Hand-over after the visit to the catering wholesaler

They want a folding waiter's corkscrew that also cuts the foil and lifts crown caps. It goes to restaurants and bars, and out as a printed gift. It is a cheap article: 300,000 a year, and price decides the order.

What it has to do:
- Open wine bottles with an 18.5 mm bore and a lip 27 to 30 mm across. Corks are 38 to 49 mm long. We need at least 45 mm of lift without screwing in again; the last few millimetres may come by hand.
- Pull a tight cork, 450 N, with no more than 120 N from the hand, gripped 10 mm from the end. Nothing may stay bent after a 600 N pull.
- Stay set while the waiter pushes the point into the cork with 50 N. Crooked starts happen, so allow 25 N sideways on the point.
- Lift caps from the standard 26 mm crown finish. The cap is 32 mm across and 6 mm high.
- Live in an apron pocket: closed, at most 135 mm long, 26 mm high and 15 mm thick, and under 80 g. No edge or point may be exposed when it is closed.
- Last 5,000 bottles. It gets wet hands, wine and a rinse under the tap. What touches the cork must be safe for food.

Waiters work standing, often with one hand on the bottle, so every function must open with a finger or thumb and stay where it is put.

Our shop and its regular suppliers cover injection moulding, zinc casting, turning and milling, presswork and fine blanking, wire and strip forming, cold heading, grinding, furnace work, plating, painting and polishing. Standard hardware is bought in. We can pay for tooling at this volume, but not for hand fitting.

## Design

**What the cork and the pocket ask**

1. **The lever comes first.** The handle pivots at its head on a link that stands on the bottle, the worm hangs close to that pivot, and the hand lifts the tail. In a closed length of 122 mm the tail lies about 114 mm from the main rivet and the worm rivet 21 mm. Gripped 10 mm from the tail, a 450 N cork needs 450 × 21.2 / 104 = 92 N, before friction and side forces.

2. **Two lifts, not one.** A single lift of 45 mm over the same swing needs the worm about 33 mm from the pivot. Even at the full 135 mm length that asks 450 × 33 / 117 = 127 N, over the limit. With two lifts the arm stays at 21 mm:
   - First lift: the worm rivet goes from 4.5 mm below the main rivet to 15 mm above it, and the link adds about 1 mm as it straightens: 21 mm.
   - Second lift: from 13 mm below to 16 mm above: 29 mm.

**Getting two steps onto one lip**

3. **A hinged fulcrum.** The steps lie 28.3 and 57.3 mm from the main rivet. On one rigid link, the second step, which projects 6 mm inward, would strike the neck while the first stands on the rim. So the fulcrum is two links. The lower one swings 40° outward for the first lift and 7.5° inward for the second. There its bridge lies flat on the upper link's web. The load line passes more than 5 mm inside the hinge, so the load holds the knee against this stop.

4. **A knee spring** of 0.6 mm wire swings the second step over the lip. It gives an estimated 8 N mm at the stop and about 24 N mm fully out, so the thumb easily overrules it.

5. **Links in 1.2 mm 420 stainless**, hardened to 48 HRC. A 400 N push from the lip puts 400 / (2 × 1.2 × 2.8) = 60 MPa on the main rivet's holes. On the second lift the knee's stop adds its own push at the hinge, whose holes see about 90 MPa. Each step is at least 5.9 mm deep, against a lip up to (30 − 18.5) / 2 = 5.75 mm wide.

6. **The cap lifter costs no extra piece.** A notch in the upper link's back leaves a short web at the head. The web catches the skirt, and the notch's sloping edges bear on the cap.

**A handle that stores the worm**

7. **A pressed channel, 1.5 mm thick.** It is 12.5 mm wide at the grip, so the 8.2 mm worm has 0.65 mm on each side, and narrows to 7.1 mm at the head. Just behind the head only two walls about 12 mm high are left. At a 600 N pull they see about 122 N × 75 mm / (3 × 12² / 6) = 127 MPa, and the grip sees about 180 MPa where its rim dips to leave 7 mm of height. Both are light work for hardened 420. In glass-filled nylon, walls thickened to the 15 mm limit would still see about 80 MPa. That leaves too little for the holes, damp and creep. Flat side plates would need spacers and could not narrow at the head. Beside the worm's point the walls rise to 4.4 mm above it. A small fingertip, 13 mm across, sinks 6.5 − √(6.5² − 4.65²) = 2.0 mm between walls 9.3 mm apart, and its flesh gives perhaps 1.5 mm more, so a rim only 0.5 mm above the point would let it be touched. The price is less of the last coil to open the worm by.

8. **The thickness stack** is a 4.1 mm slot, two 1.5 mm walls, two 0.5 mm washer gaps and two 1.2 mm cheeks: 10.5 mm. The hinge rivet's heads bring it to 13.1 mm.

**A worm that grips and stays square**

9. **Wire of 2.8 mm**, 5⅓ turns at 9.2 mm pitch, 8.2 mm across. The point lies on the helix, so the coils follow one track. A crooked start bends the stem at the shank to 25 × 60 / (π × 2.8³ / 32) = 700 MPa, about half of yield at 50 HRC.

10. **A separate shank, brazed on.** An eye bent in round wire has no faces for a detent. The 4 mm shank fills the slot, so the handle's walls turn it directly, and it has flats for folded and square.

**Holding the worm and the knife**

11. **The knife shares the main rivet.** At the tail it would need its own rivet, and the worm already fills the channel to within 25 mm of the end. The price is that opening the fulcrum pushes an open blade shut, so the knife must be folded first.

12. **One strip of hard 301, 1.5 × 3.9 mm**, stands on the handle's floor and bears on both hubs, with an estimated 90 N on the shank and 60 N on the knife. The hubs are rounds of 4.1 mm radius with flats at 3.5 mm. A flat's half length is 2.1 mm, so the worm is held by 90 × 2.1 = 190 N mm. The point sits 2.7 mm off the axis, so it takes about 70 N to push the worm over. A softer spring would be kinder to the finger, but at 50 N on the shank the same push falls to 39 N.

13. **Pivots.** Drawn 304 rivets of 2.8 mm run in 2.9 mm holes. The worm rivet carries 600 / (2 × 6.16) = 49 MPa in double shear and 300 × 1.8 / 2.16 = 250 MPa in bending, against a yield of about 450 MPa. Its countersunk heads stand 0.2 mm proud, inside the 0.5 mm gap under the folded link. Two flanged brass bushes centre the knife and make the head a solid stack. Two bought wave washers, DIN 137 A for M3, can then press on it and hold the fulcrum where it is put.

**Making 300,000 a year**

- Handle and links: blank, press, trim and pierce, with inside radii of 1.5 thicknesses. The pivot holes come after forming, so that they line up. Harden and tumble; powder coat the handle with slot, holes and washer seats masked; polish the links.
- Worm: coil soft wire and grind the point.
- Shank: fine-blank and drill. Nickel braze runs at the hardening heat, so one furnace pass joins and hardens worm and shank. A food-grade PTFE coat follows.
- Knife: blank, harden to 52 HRC, then grind serrations and nail nick.
- Back spring: blank along the grain and bend with 6 mm inside radii. Knee spring: coil. Stress-relieve both.
- Rivets and bushes: cold-head.
- Bought: the wave washers and a printed slip for each tool.

**Assembly**

1. Rivet lower link and knee spring into the upper link.
2. Seat the bushes from inside the head, then lay the back spring's lugs in their notches.
3. Press the worm's shank onto the spring in a fixture and set the worm rivet.
4. Slide in the knife and hold it on a slave pin. Add the washers.
5. Push the fulcrum over the washers' bows, drive the pin out with the main rivet and set it to a fixed height.

**Check against the brief**

| Target | Verdict |
|---|---|
| 135 × 26 × 15 mm closed | Met: 122 × 23.5 × 13.1 mm |
| Under 80 g | Met: 68 g |
| 45 mm of lift | Met: 50 mm with five turns in the cork. With a whole turn left out, as for a short cork, about 45 mm, of which the first lift gives only 16 |
| 120 N by hand | To be tested: 92 N worked out, about 100 N with side forces, plus pivot friction |
| 600 N, no set | To be tested. The worm has least in hand; its inner surface should yield near 675 N |
| 50 N push on the point | To be tested: about 70 N, resting on the estimated spring force |
| 25 N sideways | Met across the handle: 700 MPa in the stem, half of yield. Missed in the plane of the worm's swing, where the detent gives way at 190 / 68 = 3 N, or under 1 N during the 50 N push, and the worm folds. Holding both takes 25 × 68 + 50 × 2.7 = 1835 N mm, nearly ten times the detent, and so a catch that the thumb frees before the lift. I must ask the buyer whether that is worth another piece, or whether the waiter may steady the worm with his fingers until it bites |
| Bottle lip and crown cap | Steps are deeper than the widest lip; cap lifting to be tested |
| Nothing sharp exposed | Met for the knife's edge, which faces into the head and lies at least 1.8 mm inside its walls. To be tested with fingertips for the worm's point: it lies 4.4 mm below the rim of an open channel, and a small fingertip should reach about 3.5 mm |
| Opens by finger, stays put | Missed for the open knife, whose detent is too weak, as told below. Otherwise to be tested: about 3 N at the last coil opens the worm, friction on top |
| 5,000 bottles | To be tested, once the back spring is eased as told below |
| Wet use, food safety | Stainless throughout but for the hidden brass bushes; rinse and coating tests to do |
| Cheap, no hand fitting | Not costed: the 15 pieces and their assembly must be priced, and the tolerances of the head's stack worked out, to show that nothing needs fitting |
| Printed gift | Not drawn: the coated grip could be pad-printed, but the print's place and size must be agreed with the buyer and a printer found |

The knife has no lock, and its detent holds only about 4 N at the tip against closing, so the blade can shut on a finger. It needs a detent several times as stiff, probably from a spring of its own, as the shared strip has no strain to spare; whether that fits in the head and still lets a nail open the blade is to be checked. The fulcrum will push even this blade shut, as it gives the thumb a longer arm than the nick gives the nail, so the printed slip that goes out with each tool warns to fold the knife first. That doesn't remove the hazard: I must work out a guard that keeps the fulcrum folded while the blade is out, or give the knife its own rivet.

A weak spot that stays open: the back spring strains an estimated 0.57% at full lift, and 0.68% if the knife is half open too, which is close to taking a set. A separate knife spring would do away with the second figure. A longer strip or less lift at the shank's hub must bring down the first, and the worm's detent be worked out again.

I have yet to put the stiffer knife detent, the guard against the fulcrum, the eased back spring and any worm catch into the model that follows. It can't be released without the first three, nor before the buyer has answered on the catch.

design.py (build123d, millimetres) builds the pieces and their assembly, and ends with product, the parts list, where each made piece names the folder of its shop programs. Its other words: bodies: what moves as one, the first standing still; joins: how the copies of a body hold; joints: a tree, each at 0 in the pose drawn; after: joints that move first; holds_by: the pair that keeps a setting, or hand, or load; flexible: thin and springy; stops: copies that meet at the end of a range; springs: their two ends; order: each copy with the way it comes from, and how far; show: about six seconds of the product at work; stands: false if it is held, hung or bolted down; set: formed after fitting; bends: pressed aside as the other moves; yearly: how many are made in a year; spec: the ratings, loads, sizes and flows of such a product.

FILE: design.py
"""Double-hinged waiter's corkscrew, folded. The head is at +x and the two-link fulcrum lies on top."""
from math import copysign, hypot, radians, tan

from build123d import *


# Pivots, as (x, z) from the main rivet. Side outlines are lists of corners (x, z, radius).
MAIN, MAIN_HEIGHT = (0, 0), 13.3
KNEE = (-32, 5.4)
WORM_PIVOT = (-21, 2.5)
FULCRUM_OPEN, KNEE_RANGE, WORM_OPEN, KNIFE_OPEN = 179, (-7.5, 40), 156, 180
RIVET_D, HOLE_D = 2.8, 2.9  # each rivet is spun down to a set height that leaves its joint free
MAIN_HEAD, KNEE_HEAD = (3.5, 1.1, 2.2), (4, 1.3, 1.6)  # across, high, across the top
SINK_D, SINK_LAND = 4.4, 0.2  # the worm rivet is countersunk to clear the fulcrum
CAM_R, CAM_FLAT = 4.1, 3.5  # the hubs of knife and worm are rounds with detent flats
FLANGE_D, BUSH_D, BUSH_L, BUSH_HOLE_D = 6.5, 4.4, 1.4, 4.5  # flanged bushes, seated in the head's walls, centre the knife
WASHER_D, WASHER_BORE, WASHER_T, WASHER_H = 6, 3.2, 0.4, 0.65  # DIN 137 A for M3, at its least free height
WASHER_GAP = 0.5  # squeezed to this, the washers hold the fulcrum where it is put
LEAST_BEND = 1.5  # inside radius of the folds and shoulders in soft 420 sheet, in thicknesses

# Handle. Rows are (x, z of the back, width, corner radius); a shoulder is (x, width beyond it, inside radius).
HANDLE_T, GRIP_W, SLOT_W, SHOULDER_ANGLE = 1.5, 12.5, 4.1, 55
HEAD_W, HANDLE_BEND_R = SLOT_W + 2 * HANDLE_T, LEAST_BEND * HANDLE_T
RIM_Z = 2.2
HANDLE_ROWS = [(-120, 10.5, 6.5, 3), (-112, 1.5, 8.5, 4), (-104, -5.4, 10.7, 4.8), (-95, -10.4, 12, 5), (-85, -12.7, GRIP_W, 5),
               (-75, -12.2, GRIP_W, 4.8), (-64, -11.3, GRIP_W, 4.5), (-50, -10.9, GRIP_W, 4), (-33, -11.8, GRIP_W, 3.8),
               (-12, -13, GRIP_W, 3.8), (10, -14, GRIP_W, 3.8)]
HANDLE_SHOULDER = (-32.4, HEAD_W, HANDLE_BEND_R)
GRIP_RIM = [(-44.5, RIM_Z, 45), (-58.1, -4, 1), (-62, -2.3, 6), (-70.2, -4.2, 60), (-81.9, -7.3, 8), (-87, -2.5, 4),  # it rises here to shield the worm's point
            (-94.8, -0.6, 2), (-100.6, -1.1, 9), (-109.6, 4.5, 6), (-115, 4.5, 0.5), (-110, -5, 0)]
WEB_END = [(-100, -15, 0), (-30.7, -15, 0), (-30.7, -10.1, 1)]
HEAD_BACK = [(-22, -8.9, 40), (-9.6, -8.3, 3), (-2.7, -10.4, 7), (1.4, -9.5, 3), (8, -1.5, 7)]
HEAD_TOP = [(4.5, 7.5, 7), (-4.4, 7.9, 2), (-4.4, 4.6, 3), (-8.2, 0.9, 0), (-9.4, 0.9, 1),
            (-21.5, 8.4, 4), (-27, RIM_Z, 3)]  # it follows the cap notch and rises to a lobe for the worm

# Upper link. The steps of both links stand on a wine bottle's lip: bore 18.5, 27 to 30 across.
LINK_T = 1.2
LINK_BEND_R = LEAST_BEND * LINK_T
FORK_W = HEAD_W + 2 * WASHER_GAP
LINK_W = FORK_W + 2 * LINK_T
UPPER_TOP, FIRST_STEP, EAR_Z = 10.2, -28.3, 2.4
CHEEK = [(2.4, 11, 0), (2.4, 9.8, 0), (8.5, 3.4, 10), (6.3, -6.4, 9), (-1.6, -11.3, 7), (-17.7, -0.6, 21)]
UPPER_EAR = [(FIRST_STEP, -4.4, 0.6), (FIRST_STEP, EAR_Z, 0.6), (-35.5, EAR_Z, 2.3), (-35.5, 7.4, 3.5), (-32.2, 9.8, 0), (-32.2, 11, 0)]
CAP_NOTCH = [(-22.5, 11, 0), (-22.5, 9.8, 0), (-21.9, 8.9, 0.6),  # steeper through the web, so that no feather edge is left
             (-8.2, 0.3, 3), (-4.1, 5.4, 4), (-5.3, 8.7, 1.5), (-6.4, 9.6, 0), (-6.4, 11, 0)]  # for a 26 mm crown cap
HOOK_RELIEF = [(-2.2, FORK_W / 2 - 0.1, 0.6), (5, FORK_W / 2 - 0.1, 0)]  # (x, y, radius): the head and the open knife pass
KNEE_WEB_END = -31.4

# Lower link, from the hinge rivet
LOWER_W, EARS_W = 12, FORK_W - 0.3
SECOND_STEP, NOSE_X = -25.3, -34.1
LOWER_ROWS = [(-40, 3, LOWER_W, 3.6), (-28, 3.9, LOWER_W, 3.4), (-12, 4.2, LOWER_W, 3.1), (-3, 4.5, LOWER_W, 3)]
LOWER_SHOULDER = (-5.7, EARS_W, LINK_BEND_R)
LOWER_RIM = [(-39, 6, 0), (-39, 1.6, 0), (NOSE_X, 1.6, 0.6), (NOSE_X, -0.4, 0.8), (-30, -0.7, 15), (SECOND_STEP, -1.8, 0.6),
             (SECOND_STEP, -8, 0.6), (-13.2, -3, 45)]
LOWER_WEB_END, BRIDGE = -5, (3.6, 7.6)  # a bridge joins the ears' ends, and stops the knee flat against the upper link's web
LOWER_EAR = [(1.5, -3, 3), (BRIDGE[1], 0.2, 1), (BRIDGE[1], 3.2, 0), (0.3, 3.2, 3), (LOWER_WEB_END, 2.8, 0.6), (LOWER_WEB_END, 6, 0)]
WINDOW = [(x, EARS_W / 2 - LINK_T, 0.6) for x in (LOWER_WEB_END + 0.5, BRIDGE[0])]  # (x, y, radius): room for the knee spring
NOSE = [(NOSE_X, -LOWER_W, 0), (NOSE_X, -5.1, 0), (-38.4, 0, 4), (NOSE_X, 5.1, 0), (NOSE_X, LOWER_W, 0)]  # (x, y, radius)

# Knee spring, on the hinge rivet. One leg lies under the bridge, one behind the upper link's web; it swings the second step in over the lip.
KNEE_WIRE, KNEE_COIL_R, KNEE_PITCH, KNEE_WRAP, KNEE_START = 0.6, 1.9, 0.65, 4 * 360 + 300, 85
BRIDGE_LEG, WEB_LEG, TOE_L, TOE_R = 5.5, 4.1, 2.6, 1.2  # a toe turns the wire's end away from the thumb
KNEE_PRELOAD = 30  # degrees that it is wound up as it sits
KNEE_SPRING_Y = -0.6  # the coil lies by the near ear, with its leg clear of the bridge's inside corner

# Worm, right-handed, along its own z from the worm rivet. Folded, its point lies at the bottom of the coil, below the handle's rim.
WIRE_D, COIL_R, PITCH, WORM_TILT, POINT_TURNS = 2.8, 2.7, 9.2, 5.5, 0.45
STEM_END, RUN_IN, RUN_IN_R, COIL_START, TURNS, POINT_D = 12.5, 4.3, 3.5, 19, 16 / 3, 0.3
SHANK_T, SHANK_L, SHANK_R = 4, 8, 1.5  # the flat shank, brazed on the stem, fills the head's slot
SOCKET_D, SOCKET_L = 2.9, 4.5

# Back spring. Its pad slopes up over the knife's hub; places on it are (along, up) from the main rivet.
SPRING_T, SPRING_W, SPRING_R = 1.5, 3.9, 6
OVERBEND = (5, 4)  # degrees at the seat's two ends: it lies flat on the worm's shank with 90 N, and on the knife with 60 N
FOOT, SEAT, PAD_SLOPE, PAD_END = (-65, -9.1), (-5.5, 3), 30, 4.1
LUG_AT, LUG_W, LUG_PLAY = -5, 2.4, 0.3

# Knife
BLADE_T = 1.5
FLANGE_L = (SLOT_W - BLADE_T) / 2  # the bushes fill the slot, so that the wave washers press on a solid stack
KICK = [(-7.6, CAM_FLAT, 0.8), (0, CAM_FLAT, 0)]  # shut, it lies against the spring's pad
KNIFE_SHOULDER = [(0, -CAM_FLAT, 0), (-2.2, -CAM_FLAT, 0), (-PAD_END, -2.1, 0.75), (-PAD_END, -8.5, 1)]  # open, it butts on the pad's end
EDGE_Z, BEVEL, TEETH, TOOTH_PITCH, FIRST_TOOTH, GULLET_R, GULLET_DEPTH = -6, 25, 9, 2, -12.4, 1.3, 0.55
GULLETS = [(FIRST_TOOTH - i * TOOTH_PITCH, EDGE_Z + GULLET_R - GULLET_DEPTH) for i in range(TEETH)]
BLADE = [(0.7, -11.1, 0.8), (-24.8, -14.1, 13), (-31.1, EDGE_Z, 0.6), (-7, EDGE_Z, 1)]
NICK, NICK_R, NICK_DEPTH, NICK_W = (-19.5, -12.1), 20, 0.4, 1.5  # nail nick in the far face


def outline(corners):
    """A face through corners (x, y, radius)."""
    with BuildSketch() as face:
        with BuildLine():
            FilletPolyline([c[:2] for c in corners], radius=[c[2] for c in corners], close=True)
        make_face()
    return face.sketch


def mirrored(side):
    return side + [(x, -y, radius) for x, y, radius in reversed(side)]


def on_pad(along, up):
    return tuple(Vector(along, up).rotate(Axis.Z, PAD_SLOPE))[:2]


def trough(rows, shoulder, thickness, mouth, wall):
    """The solid form of a pressed channel that opens toward z = mouth and narrows at a shoulder; with a wall, the room inside it."""
    mouth += copysign(wall, mouth)
    with BuildPart() as form:
        for before, (x, z, width, radius), after in zip(rows[:1] + rows, rows, rows[1:] + rows[-1:]):
            slope = (after[1] - before[1]) / (after[0] - before[0])
            floor = z + copysign(wall * hypot(1, slope), mouth)
            with BuildSketch(Plane.YZ.offset(x)), Locations((0, (floor + mouth) / 2)):
                RectangleRounded(width - 2 * wall, abs(mouth - floor), radius - wall)
        loft()
        start, end, (x, width, radius) = rows[0][0] - 1, rows[-1][0] + 1, shoulder
        wide, narrow = rows[-1][2] / 2 + 0.05 - wall, width / 2 - wall
        x -= wall * tan(radians(SHOULDER_ANGLE / 2))
        side = [(start, wide + 1, 0), (x, wide, radius + thickness - wall),
                (x + (wide - narrow) / tan(radians(SHOULDER_ANGLE)), narrow, radius + wall), (end, narrow, 0)]
        with BuildSketch():
            add(outline(mirrored(side)))
        extrude(amount=2 * mouth, both=True, mode=Mode.INTERSECT)
    return form.part


def handle_form(wall=0):
    return trough(HANDLE_ROWS, HANDLE_SHOULDER, HANDLE_T, 25, wall)


def upper_form(wall=0):
    with BuildPart() as form:
        with BuildSketch(Plane.YZ), Locations((0, UPPER_TOP - wall)):
            RectangleRounded(LINK_W - 2 * wall, 35, LINK_BEND_R + LINK_T - wall, align=(Align.CENTER, Align.MAX))
        extrude(amount=40, both=True)
    return form.part


def lower_form(wall=0):
    slope, top = (0, -KNEE_RANGE[0], 0), UPPER_TOP - LINK_T - KNEE[1] - wall
    with BuildPart() as form:
        with BuildSketch(Plane.YZ.rotated(slope)), Locations((0, top)):
            RectangleRounded(EARS_W - 2 * wall, 22, LINK_BEND_R + LINK_T - wall, align=(Align.CENTER, Align.MAX))
        extrude(amount=12, both=True)
        split(bisect_by=Plane.YZ.offset(LOWER_WEB_END))
        add(trough(LOWER_ROWS, LOWER_SHOULDER, LINK_T, -20, wall))
        split(bisect_by=Plane.XY.rotated(slope).offset(top), keep=Keep.BOTTOM)
    return form.part


def make_handle():
    with BuildPart() as handle:
        add(handle_form())
        add(handle_form(HANDLE_T), mode=Mode.SUBTRACT)
        with BuildSketch(Plane.XZ):
            add(outline(GRIP_RIM + WEB_END + HEAD_BACK + HEAD_TOP))
            with Locations(on_pad(LUG_AT, CAM_FLAT + SPRING_T)):  # notches for the spring's lugs
                RectangleRounded(LUG_W + LUG_PLAY, 3 * SPRING_T, SPRING_T / 2, rotation=PAD_SLOPE, mode=Mode.SUBTRACT)
        extrude(amount=GRIP_W, both=True, mode=Mode.INTERSECT)
        with Locations(Plane.XZ):
            Hole(BUSH_HOLE_D / 2)
        with Locations([Plane((WORM_PIVOT[0], side * HEAD_W / 2, WORM_PIVOT[1]), z_dir=(0, side, 0)) for side in (-1, 1)]):
            CounterSinkHole(HOLE_D / 2, SINK_D / 2, HEAD_W / 2, counter_sink_angle=90)
    return handle.part


def make_upper_link():
    with BuildPart() as link:
        add(upper_form())
        add(upper_form(LINK_T), mode=Mode.SUBTRACT)
        with BuildSketch(Plane.XZ):
            add(outline(CHEEK + UPPER_EAR + CAP_NOTCH))
        extrude(amount=LINK_W, both=True, mode=Mode.INTERSECT)
        with BuildSketch(Plane.YZ.offset(KNEE_WEB_END)):  # room between the ears for the lower link to swing
            Rectangle(FORK_W, 3 * UPPER_TOP)
        extrude(amount=-5, mode=Mode.SUBTRACT)
        with BuildSketch():
            add(outline(mirrored(HOOK_RELIEF)))
        extrude(amount=UPPER_TOP, both=True, mode=Mode.SUBTRACT)
        with Locations(Plane.XZ), Locations(MAIN, KNEE):
            Hole(HOLE_D / 2)
    return link.part


def make_lower_link():
    with BuildPart() as link:
        add(lower_form())
        add(lower_form(LINK_T), mode=Mode.SUBTRACT)
        with BuildSketch(Plane.XZ):
            add(outline(LOWER_RIM + LOWER_EAR))
        extrude(amount=LOWER_W, both=True, mode=Mode.INTERSECT)
        with BuildSketch():
            add(outline(NOSE + [(10, LOWER_W, 0), (10, -LOWER_W, 0)]))
            add(outline(mirrored(WINDOW)), mode=Mode.SUBTRACT)
        extrude(amount=LOWER_W, both=True, mode=Mode.INTERSECT)
        with Locations(Plane.XZ):
            Hole(HOLE_D / 2)
    return link.part


def knee_spring_line():
    """The wire's centre line: the leg under the bridge, the coil, and the leg behind the web."""
    coil = Helix(KNEE_PITCH, KNEE_PITCH * KNEE_WRAP / 360, KNEE_COIL_R, center=(0, 0, -KNEE_PITCH * KNEE_WRAP / 720))
    heel = coil @ 1 + coil % 1 * WEB_LEG
    return Line(coil @ 0 - coil % 0 * BRIDGE_LEG, coil @ 0), coil, FilletPolyline(coil @ 1, heel, heel - (0, 0, TOE_L), radius=TOE_R)


def make_knee_spring():
    line = knee_spring_line()
    with BuildPart() as spring:
        for path in line:
            with BuildSketch(Plane(path @ 0, z_dir=path % 0)):
                Circle(KNEE_WIRE / 2)
            sweep(path=path, is_frenet=isinstance(path, Helix))
    return spring.part


def worm_line():
    """The wire's centre line: the corners of stem and run-in, the coil, and the point."""
    helix, taper = Helix(PITCH, TURNS * PITCH, COIL_R, center=(0, 0, COIL_START)).edge().rotate(Axis.Z, -360 * TURNS), 1 - POINT_TURNS / TURNS
    corners = [Vector(0, 0, SHANK_L - SOCKET_L), Vector(0, 0, STEM_END), helix @ 0 - helix % 0 * RUN_IN, helix @ 0]
    return corners, helix.trim(0, taper), helix.trim(taper, 1)


def point_radius(share):
    return (WIRE_D - share * (WIRE_D - POINT_D)) / 2


def make_worm():
    corners, coil, point = worm_line()
    stem = FilletPolyline(corners, radius=RUN_IN_R)
    with BuildPart() as worm:
        for path in (stem, coil):
            with BuildSketch(Plane(path @ 0, z_dir=path % 0)):
                Circle(WIRE_D / 2)
            sweep(path=path, is_frenet=path is coil)
        for share in (i / 8 for i in range(9)):  # the needle point tapers along the coil's own track
            with BuildSketch(Plane(point.location_at(share))):
                Circle(point_radius(share))
        loft()
    return worm.part


def shank_blank():
    with BuildSketch() as blank:
        Circle(CAM_R)
        Rectangle(2 * CAM_R, SHANK_L, align=(Align.CENTER, Align.MIN))
        with Locations((0, -CAM_FLAT)):  # detent flats: folded, and square to the handle
            Rectangle(2 * CAM_FLAT, SHANK_L + CAM_FLAT, align=(Align.CENTER, Align.MIN), mode=Mode.INTERSECT)
        fillet(blank.vertices().group_by(Axis.Y)[-1], SHANK_R)
    return blank.sketch


def make_worm_shank():
    with BuildPart() as shank:
        extrude(Plane.XZ * shank_blank(), SHANK_T / 2, both=True)
        with Locations(Plane.XZ):
            Hole(HOLE_D / 2)
        with Locations((0, 0, SHANK_L)):
            Hole(SOCKET_D / 2, SOCKET_L)
    return shank.part


def knife_blank():
    with BuildSketch() as blank:
        Circle(CAM_R)
        Rectangle(3 * CAM_R, 2 * CAM_FLAT, rotation=PAD_SLOPE, mode=Mode.INTERSECT)  # detent flats: shut and open
        add(outline(BLADE + [(*on_pad(along, up), radius) for along, up, radius in KICK + KNIFE_SHOULDER]))
    return blank.sketch


def make_knife():
    with BuildPart() as knife:
        extrude(knife_blank(), BLADE_T / 2, both=True)
        Hole(HOLE_D / 2)
        with Locations(GULLETS):  # serrations, bevelled from the far side
            Cone(GULLET_R + BLADE_T / tan(radians(BEVEL)), GULLET_R, BLADE_T, mode=Mode.SUBTRACT)
        with Locations(Plane((*NICK, NICK_DEPTH - NICK_R - BLADE_T / 2), z_dir=(0, 1, 0))):
            Cylinder(NICK_R, NICK_W, align=(Align.CENTER, Align.CENTER, Align.MIN), mode=Mode.SUBTRACT)
    return knife.part


def spring_line():
    """Corners of the strip's middle as it sits: from its foot on the handle's floor, under the worm's shank, to its pad on the knife's hub."""
    middle = CAM_FLAT + SPRING_T / 2
    seat, end = [Vector(WORM_PIVOT) + Vector(along, -middle).rotate(Axis.Z, WORM_TILT) for along in SEAT], Vector(on_pad(PAD_END, middle))
    return [Vector(FOOT), *seat, Axis(seat[1], (1, 0)).intersect(Axis(end, on_pad(1, 0))), end]


def make_back_spring():
    with BuildPart() as spring:
        with BuildSketch(Plane.XZ):
            with BuildLine():
                FilletPolyline(spring_line(), radius=SPRING_R + SPRING_T / 2)
            trace(line_width=SPRING_T)
        extrude(amount=SPRING_W / 2, both=True)
        with BuildSketch(Plane.XY.rotated((0, -PAD_SLOPE, 0)).offset(CAM_FLAT)), Locations((LUG_AT, 0)):  # two lugs anchor it in the head's walls
            RectangleRounded(LUG_W, HEAD_W, SPRING_T / 2)
        extrude(amount=SPRING_T)
    return spring.part


def domed_rivet(across, high, top):
    seat = LINK_W / 2
    with BuildPart() as rivet:
        with BuildSketch(Plane.XZ):
            add(outline([(0, seat, 0), (across / 2, seat, 0), (across / 2, seat + high / 2, 0.6), (top / 2, seat + high, 1), (0, seat + high, 0)]))
        revolve(axis=Axis.Z)
        mirror(about=Plane.XY)
        Cylinder(RIVET_D / 2, LINK_W)
    return rivet.part


def make_main_rivet():
    return domed_rivet(*MAIN_HEAD)


def make_hinge_rivet():
    return domed_rivet(*KNEE_HEAD)


def make_worm_rivet():
    with BuildPart() as rivet:
        with Locations((0, 0, HEAD_W / 2)):
            Cone(RIVET_D / 2, SINK_D / 2, (SINK_D - RIVET_D) / 2, align=(Align.CENTER, Align.CENTER, Align.MAX))
        extrude(rivet.faces().sort_by(Axis.Z)[-1], SINK_LAND)
        mirror(about=Plane.XY)
        Cylinder(RIVET_D / 2, HEAD_W)
    return rivet.part


def make_bush():
    with BuildPart() as bush:
        with BuildSketch(Plane.XZ):
            add(outline([(0, -FLANGE_L, 0), (FLANGE_D / 2, -FLANGE_L, 0.3), (FLANGE_D / 2, 0, 0.2),
                         (BUSH_D / 2, 0, 0), (BUSH_D / 2, BUSH_L, 0.2), (0, BUSH_L, 0)]))
        revolve(axis=Axis.Z)
        Hole(HOLE_D / 2)
    return bush.part


def make_wave_washer():
    with BuildPart() as washer:
        with BuildSketch(Plane.YZ):  # its bow is the ramp that the upper link rides up at assembly
            with BuildLine(mode=Mode.PRIVATE):
                bow = SagittaArc((-WASHER_D / 2, WASHER_T / 2), (WASHER_D / 2, WASHER_T / 2), WASHER_H - WASHER_T)
            SlotArc(bow, WASHER_T)
        extrude(amount=WASHER_D, both=True)
        Cylinder(WASHER_D / 2, WASHER_D, mode=Mode.INTERSECT)
        Hole(WASHER_BORE / 2)
    return washer.part


def at(pivot, y=0):
    return pivot[0], y, pivot[1] + MAIN_HEIGHT


def placed(pivot, turn, point, y=0):
    return tuple((Location(at(pivot, y), turn) * Pos(point)).position)


ACROSS, FOLDED, HOOKED = (90, 0, 0), (0, -90 - WORM_TILT, 180), (90, 0, KNEE_START)
if __name__ == "__main__":
    bush, washer = make_bush(), make_wave_washer()
    assembly = Compound(children=[
        Location(at(MAIN)) * make_handle(),  # Handle-1
        Location(at(MAIN)) * make_upper_link(),  # Upper link-1
        Location(at(KNEE)) * make_lower_link(),  # Lower link-1
        Location(at(KNEE, KNEE_SPRING_Y), HOOKED) * make_knee_spring(),  # Knee spring-1
        Location(at(WORM_PIVOT), FOLDED) * make_worm(),  # Worm-1
        Location(at(WORM_PIVOT), FOLDED) * make_worm_shank(),  # Worm shank-1
        Location(at(MAIN), ACROSS) * make_knife(),  # Knife-1
        Location(at(MAIN)) * make_back_spring(),  # Back spring-1
        Location(at(MAIN), ACROSS) * make_main_rivet(),  # Main rivet-1
        Location(at(KNEE), ACROSS) * make_hinge_rivet(),  # Hinge rivet-1
        Location(at(WORM_PIVOT), ACROSS) * make_worm_rivet(),  # Worm rivet-1
        *[Location(at(MAIN, side * SLOT_W / 2), (-side * 90, 0, 0)) * bush for side in (-1, 1)],  # Bush
        *[Location(at(MAIN, side * HEAD_W / 2), (-side * 90, 0, 0)) * washer for side in (-1, 1)],  # Wave washer
    ])

CORK_N, LIP_N, CROOKED_N = 450, 400, 25  # a tight cork's pull, the bottle's push on either step, and a crooked start across the point
UP, DOWN, NEAR = [0, 0, 1], [0, 0, -1], [0, -1, 0]
ALONG_WORM = [-1, 0, -tan(radians(WORM_TILT))]
product = {
    "name": "Double-hinged waiter's corkscrew",
    "yearly": 300000,

    "pieces": {
        "Handle": {"folder": "handle", "material": "stainless steel 420", "finish": "black paint"},  # powder coat
        "Upper link": {"folder": "upper_link", "material": "stainless steel 420", "finish": "polished stainless steel"},
        "Lower link": {"folder": "lower_link", "material": "stainless steel 420", "finish": "polished stainless steel"},
        "Knee spring": {"folder": "knee_spring", "material": "stainless spring steel 301", "finish": "stainless steel", "flexible": True},
        "Worm": {"folder": "worm", "material": "stainless steel 420", "finish": "black paint"},  # food-grade resin-bonded PTFE
        "Worm shank": {"folder": "worm_shank", "material": "stainless steel 420", "finish": "black paint"},
        "Knife": {"folder": "knife", "material": "stainless steel 420", "finish": "stainless steel"},
        "Back spring": {"folder": "back_spring", "material": "stainless spring steel 301", "finish": "stainless steel", "flexible": True},
        # The rivets are of drawn wire and not annealed (class A2-70, yield 450 MPa)
        "Main rivet": {"folder": "main_rivet", "material": "stainless steel 304", "finish": "polished stainless steel", "set": True},
        "Hinge rivet": {"folder": "hinge_rivet", "material": "stainless steel 304", "finish": "polished stainless steel", "set": True},
        "Worm rivet": {"folder": "worm_rivet", "material": "stainless steel 304", "finish": "stainless steel", "set": True},
        "Bush": {"folder": "bush", "material": "brass C260", "finish": "brass"},
        "Wave washer": {"bought": "wave washer DIN 137 A, 3.2 x 6 x 0.4", "material": "stainless spring steel 301", "finish": "stainless steel", "flexible": True},
    },
    "bodies": {
        "handle": ["Handle-1"],
        "upper link": ["Upper link-1", "Main rivet-1", "Hinge rivet-1", "Knee spring-1"],
        "lower link": ["Lower link-1"],
        "worm": ["Worm-1", "Worm shank-1"],
        "knife": ["Knife-1"],
    },
    "joins": [["Main rivet-1", "Upper link-1", "stake"], ["Hinge rivet-1", "Upper link-1", "stake"], ["Worm rivet-1", "Handle-1", "stake"],
              ["Worm-1", "Worm shank-1", "braze"]],  # nickel-brazed in the furnace, in the same heat that hardens both
    "joints": [
        {"name": "fulcrum", "type": "hinge", "on": "handle", "moves": "upper link", "at": at(MAIN), "axis": [0, 1, 0],
         "range": [0, FULCRUM_OPEN], "holds_by": ["Wave washer-1", "Upper link-1"]},
        {"name": "knee", "type": "hinge", "on": "upper link", "moves": "lower link", "at": at(KNEE), "axis": [0, 1, 0],
         "range": KNEE_RANGE, "after": {"fulcrum": 90}},
        {"name": "worm", "type": "hinge", "on": "handle", "moves": "worm", "at": at(WORM_PIVOT), "axis": [0, 1, 0],
         "range": [0, WORM_OPEN], "after": {"fulcrum": FULCRUM_OPEN}, "holds_by": ["Back spring-1", "Worm shank-1"]},
        {"name": "knife", "type": "hinge", "on": "handle", "moves": "knife", "at": at(MAIN), "axis": [0, -1, 0],
         "range": [0, KNIFE_OPEN], "holds_by": ["Back spring-1", "Knife-1"]},  # it opens with the fulcrum folded, as they share a rivet
    ],
    "stops": [
        {"joint": "fulcrum", "at": 0, "between": ["Upper link-1", "Handle-1"]},
        {"joint": "fulcrum", "at": FULCRUM_OPEN, "between": ["Upper link-1", "Handle-1"]},
        {"joint": "knee", "at": KNEE_RANGE[0], "between": ["Lower link-1", "Upper link-1"]},
        {"joint": "knee", "at": KNEE_RANGE[1], "between": ["Lower link-1", "Upper link-1"]},
        {"joint": "worm", "at": 0, "between": ["Worm shank-1", "Back spring-1"]},
        {"joint": "worm", "at": WORM_OPEN, "between": ["Worm-1", "Handle-1"]},
        {"joint": "knife", "at": 0, "between": ["Knife-1", "Back spring-1"]},
        {"joint": "knife", "at": KNIFE_OPEN, "between": ["Knife-1", "Back spring-1"]},
    ],
    "bends": [["Back spring-1", "Worm shank-1"], ["Back spring-1", "Knife-1"]],
    "springs": [{"copy": "Knee spring-1", "from": ["upper link", placed(KNEE, HOOKED, knee_spring_line()[-1] @ 1, KNEE_SPRING_Y)],
                 "to": ["lower link", placed(KNEE, HOOKED, knee_spring_line()[0] @ 0, KNEE_SPRING_Y)]}],
    "order": [  # a fixture presses each hub onto the back spring, and a slave pin holds knife and washers until the main rivet drives it out
        {"group": "worm", "steps": [{"put": ["Worm shank-1"]}, {"put": ["Worm-1"], "from": ALONG_WORM, "travel": 10}]},
        {"put": ["Handle-1"]},
        {"put": ["Bush-1"], "path": [[0, BUSH_L + 0.5, 0], [15, 0, 0]]},
        {"put": ["Bush-2"], "path": [[0, -BUSH_L - 0.05, 0], [15, 0, 0]]},
        {"put": ["Back spring-1"], "from": [-tan(radians(PAD_SLOPE)), 0, 1], "travel": 25},
        {"put": ["@worm"], "from": UP, "travel": 20},
        {"put": ["Worm rivet-1"], "from": NEAR, "travel": 15},
        {"put": ["Knife-1"], "from": DOWN, "travel": 20},
        {"put": ["Wave washer-1", "Wave washer-2"], "from": UP, "travel": 15},
        {"group": "fulcrum", "steps": [
            {"put": ["Upper link-1"]},
            {"put": ["Lower link-1"], "from": [-1, 0, 0], "travel": 15},
            {"put": ["Knee spring-1"], "from": DOWN, "travel": 20},
            {"put": ["Hinge rivet-1"], "from": NEAR, "travel": 20}]},
        {"put": ["@fulcrum"], "from": UP, "travel": 25},
        {"put": ["Main rivet-1"], "from": NEAR, "travel": 20},
    ],
    "show": [
        {"move": {"knife": KNIFE_OPEN}, "seconds": 0.8},
        {"move": {"knife": 0}, "seconds": 0.6},
        {"move": {"fulcrum": FULCRUM_OPEN}, "seconds": 0.6},
        {"move": {"worm": 90}, "seconds": 0.6},
        {"move": {"fulcrum": 70, "knee": KNEE_RANGE[1]}, "seconds": 0.6},  # first step onto the lip
        {"move": {"fulcrum": 141, "worm": 148}, "seconds": 1},  # first lift, 21 mm
        {"move": {"fulcrum": 57, "worm": 65, "knee": KNEE_RANGE[0]}, "seconds": 0.8},  # the spring swings the second step onto the lip
        {"move": {"fulcrum": 148, "worm": 152}, "seconds": 1.2},  # second lift, 29 mm
    ],
    "stands": False,
    "spec": {
        "size": [122, 13, 23.5],
        "grams": 68,
        # The loads act with the tool open; here each lies along its piece as folded
        "loads": [{"on": "Worm-1", "newtons": CORK_N, "way": ALONG_WORM},
                  {"on": "Worm-1", "newtons": CROOKED_N, "way": NEAR, "at": placed(WORM_PIVOT, FOLDED, worm_line()[-1] @ 1)},
                  {"on": "Upper link-1", "newtons": LIP_N, "way": [1, 0, 0], "at": at((FIRST_STEP, 0))},
                  {"on": "Lower link-1", "newtons": LIP_N, "way": [1, 0, 0], "at": at((KNEE[0] + SECOND_STEP, 0))}],
    },
}
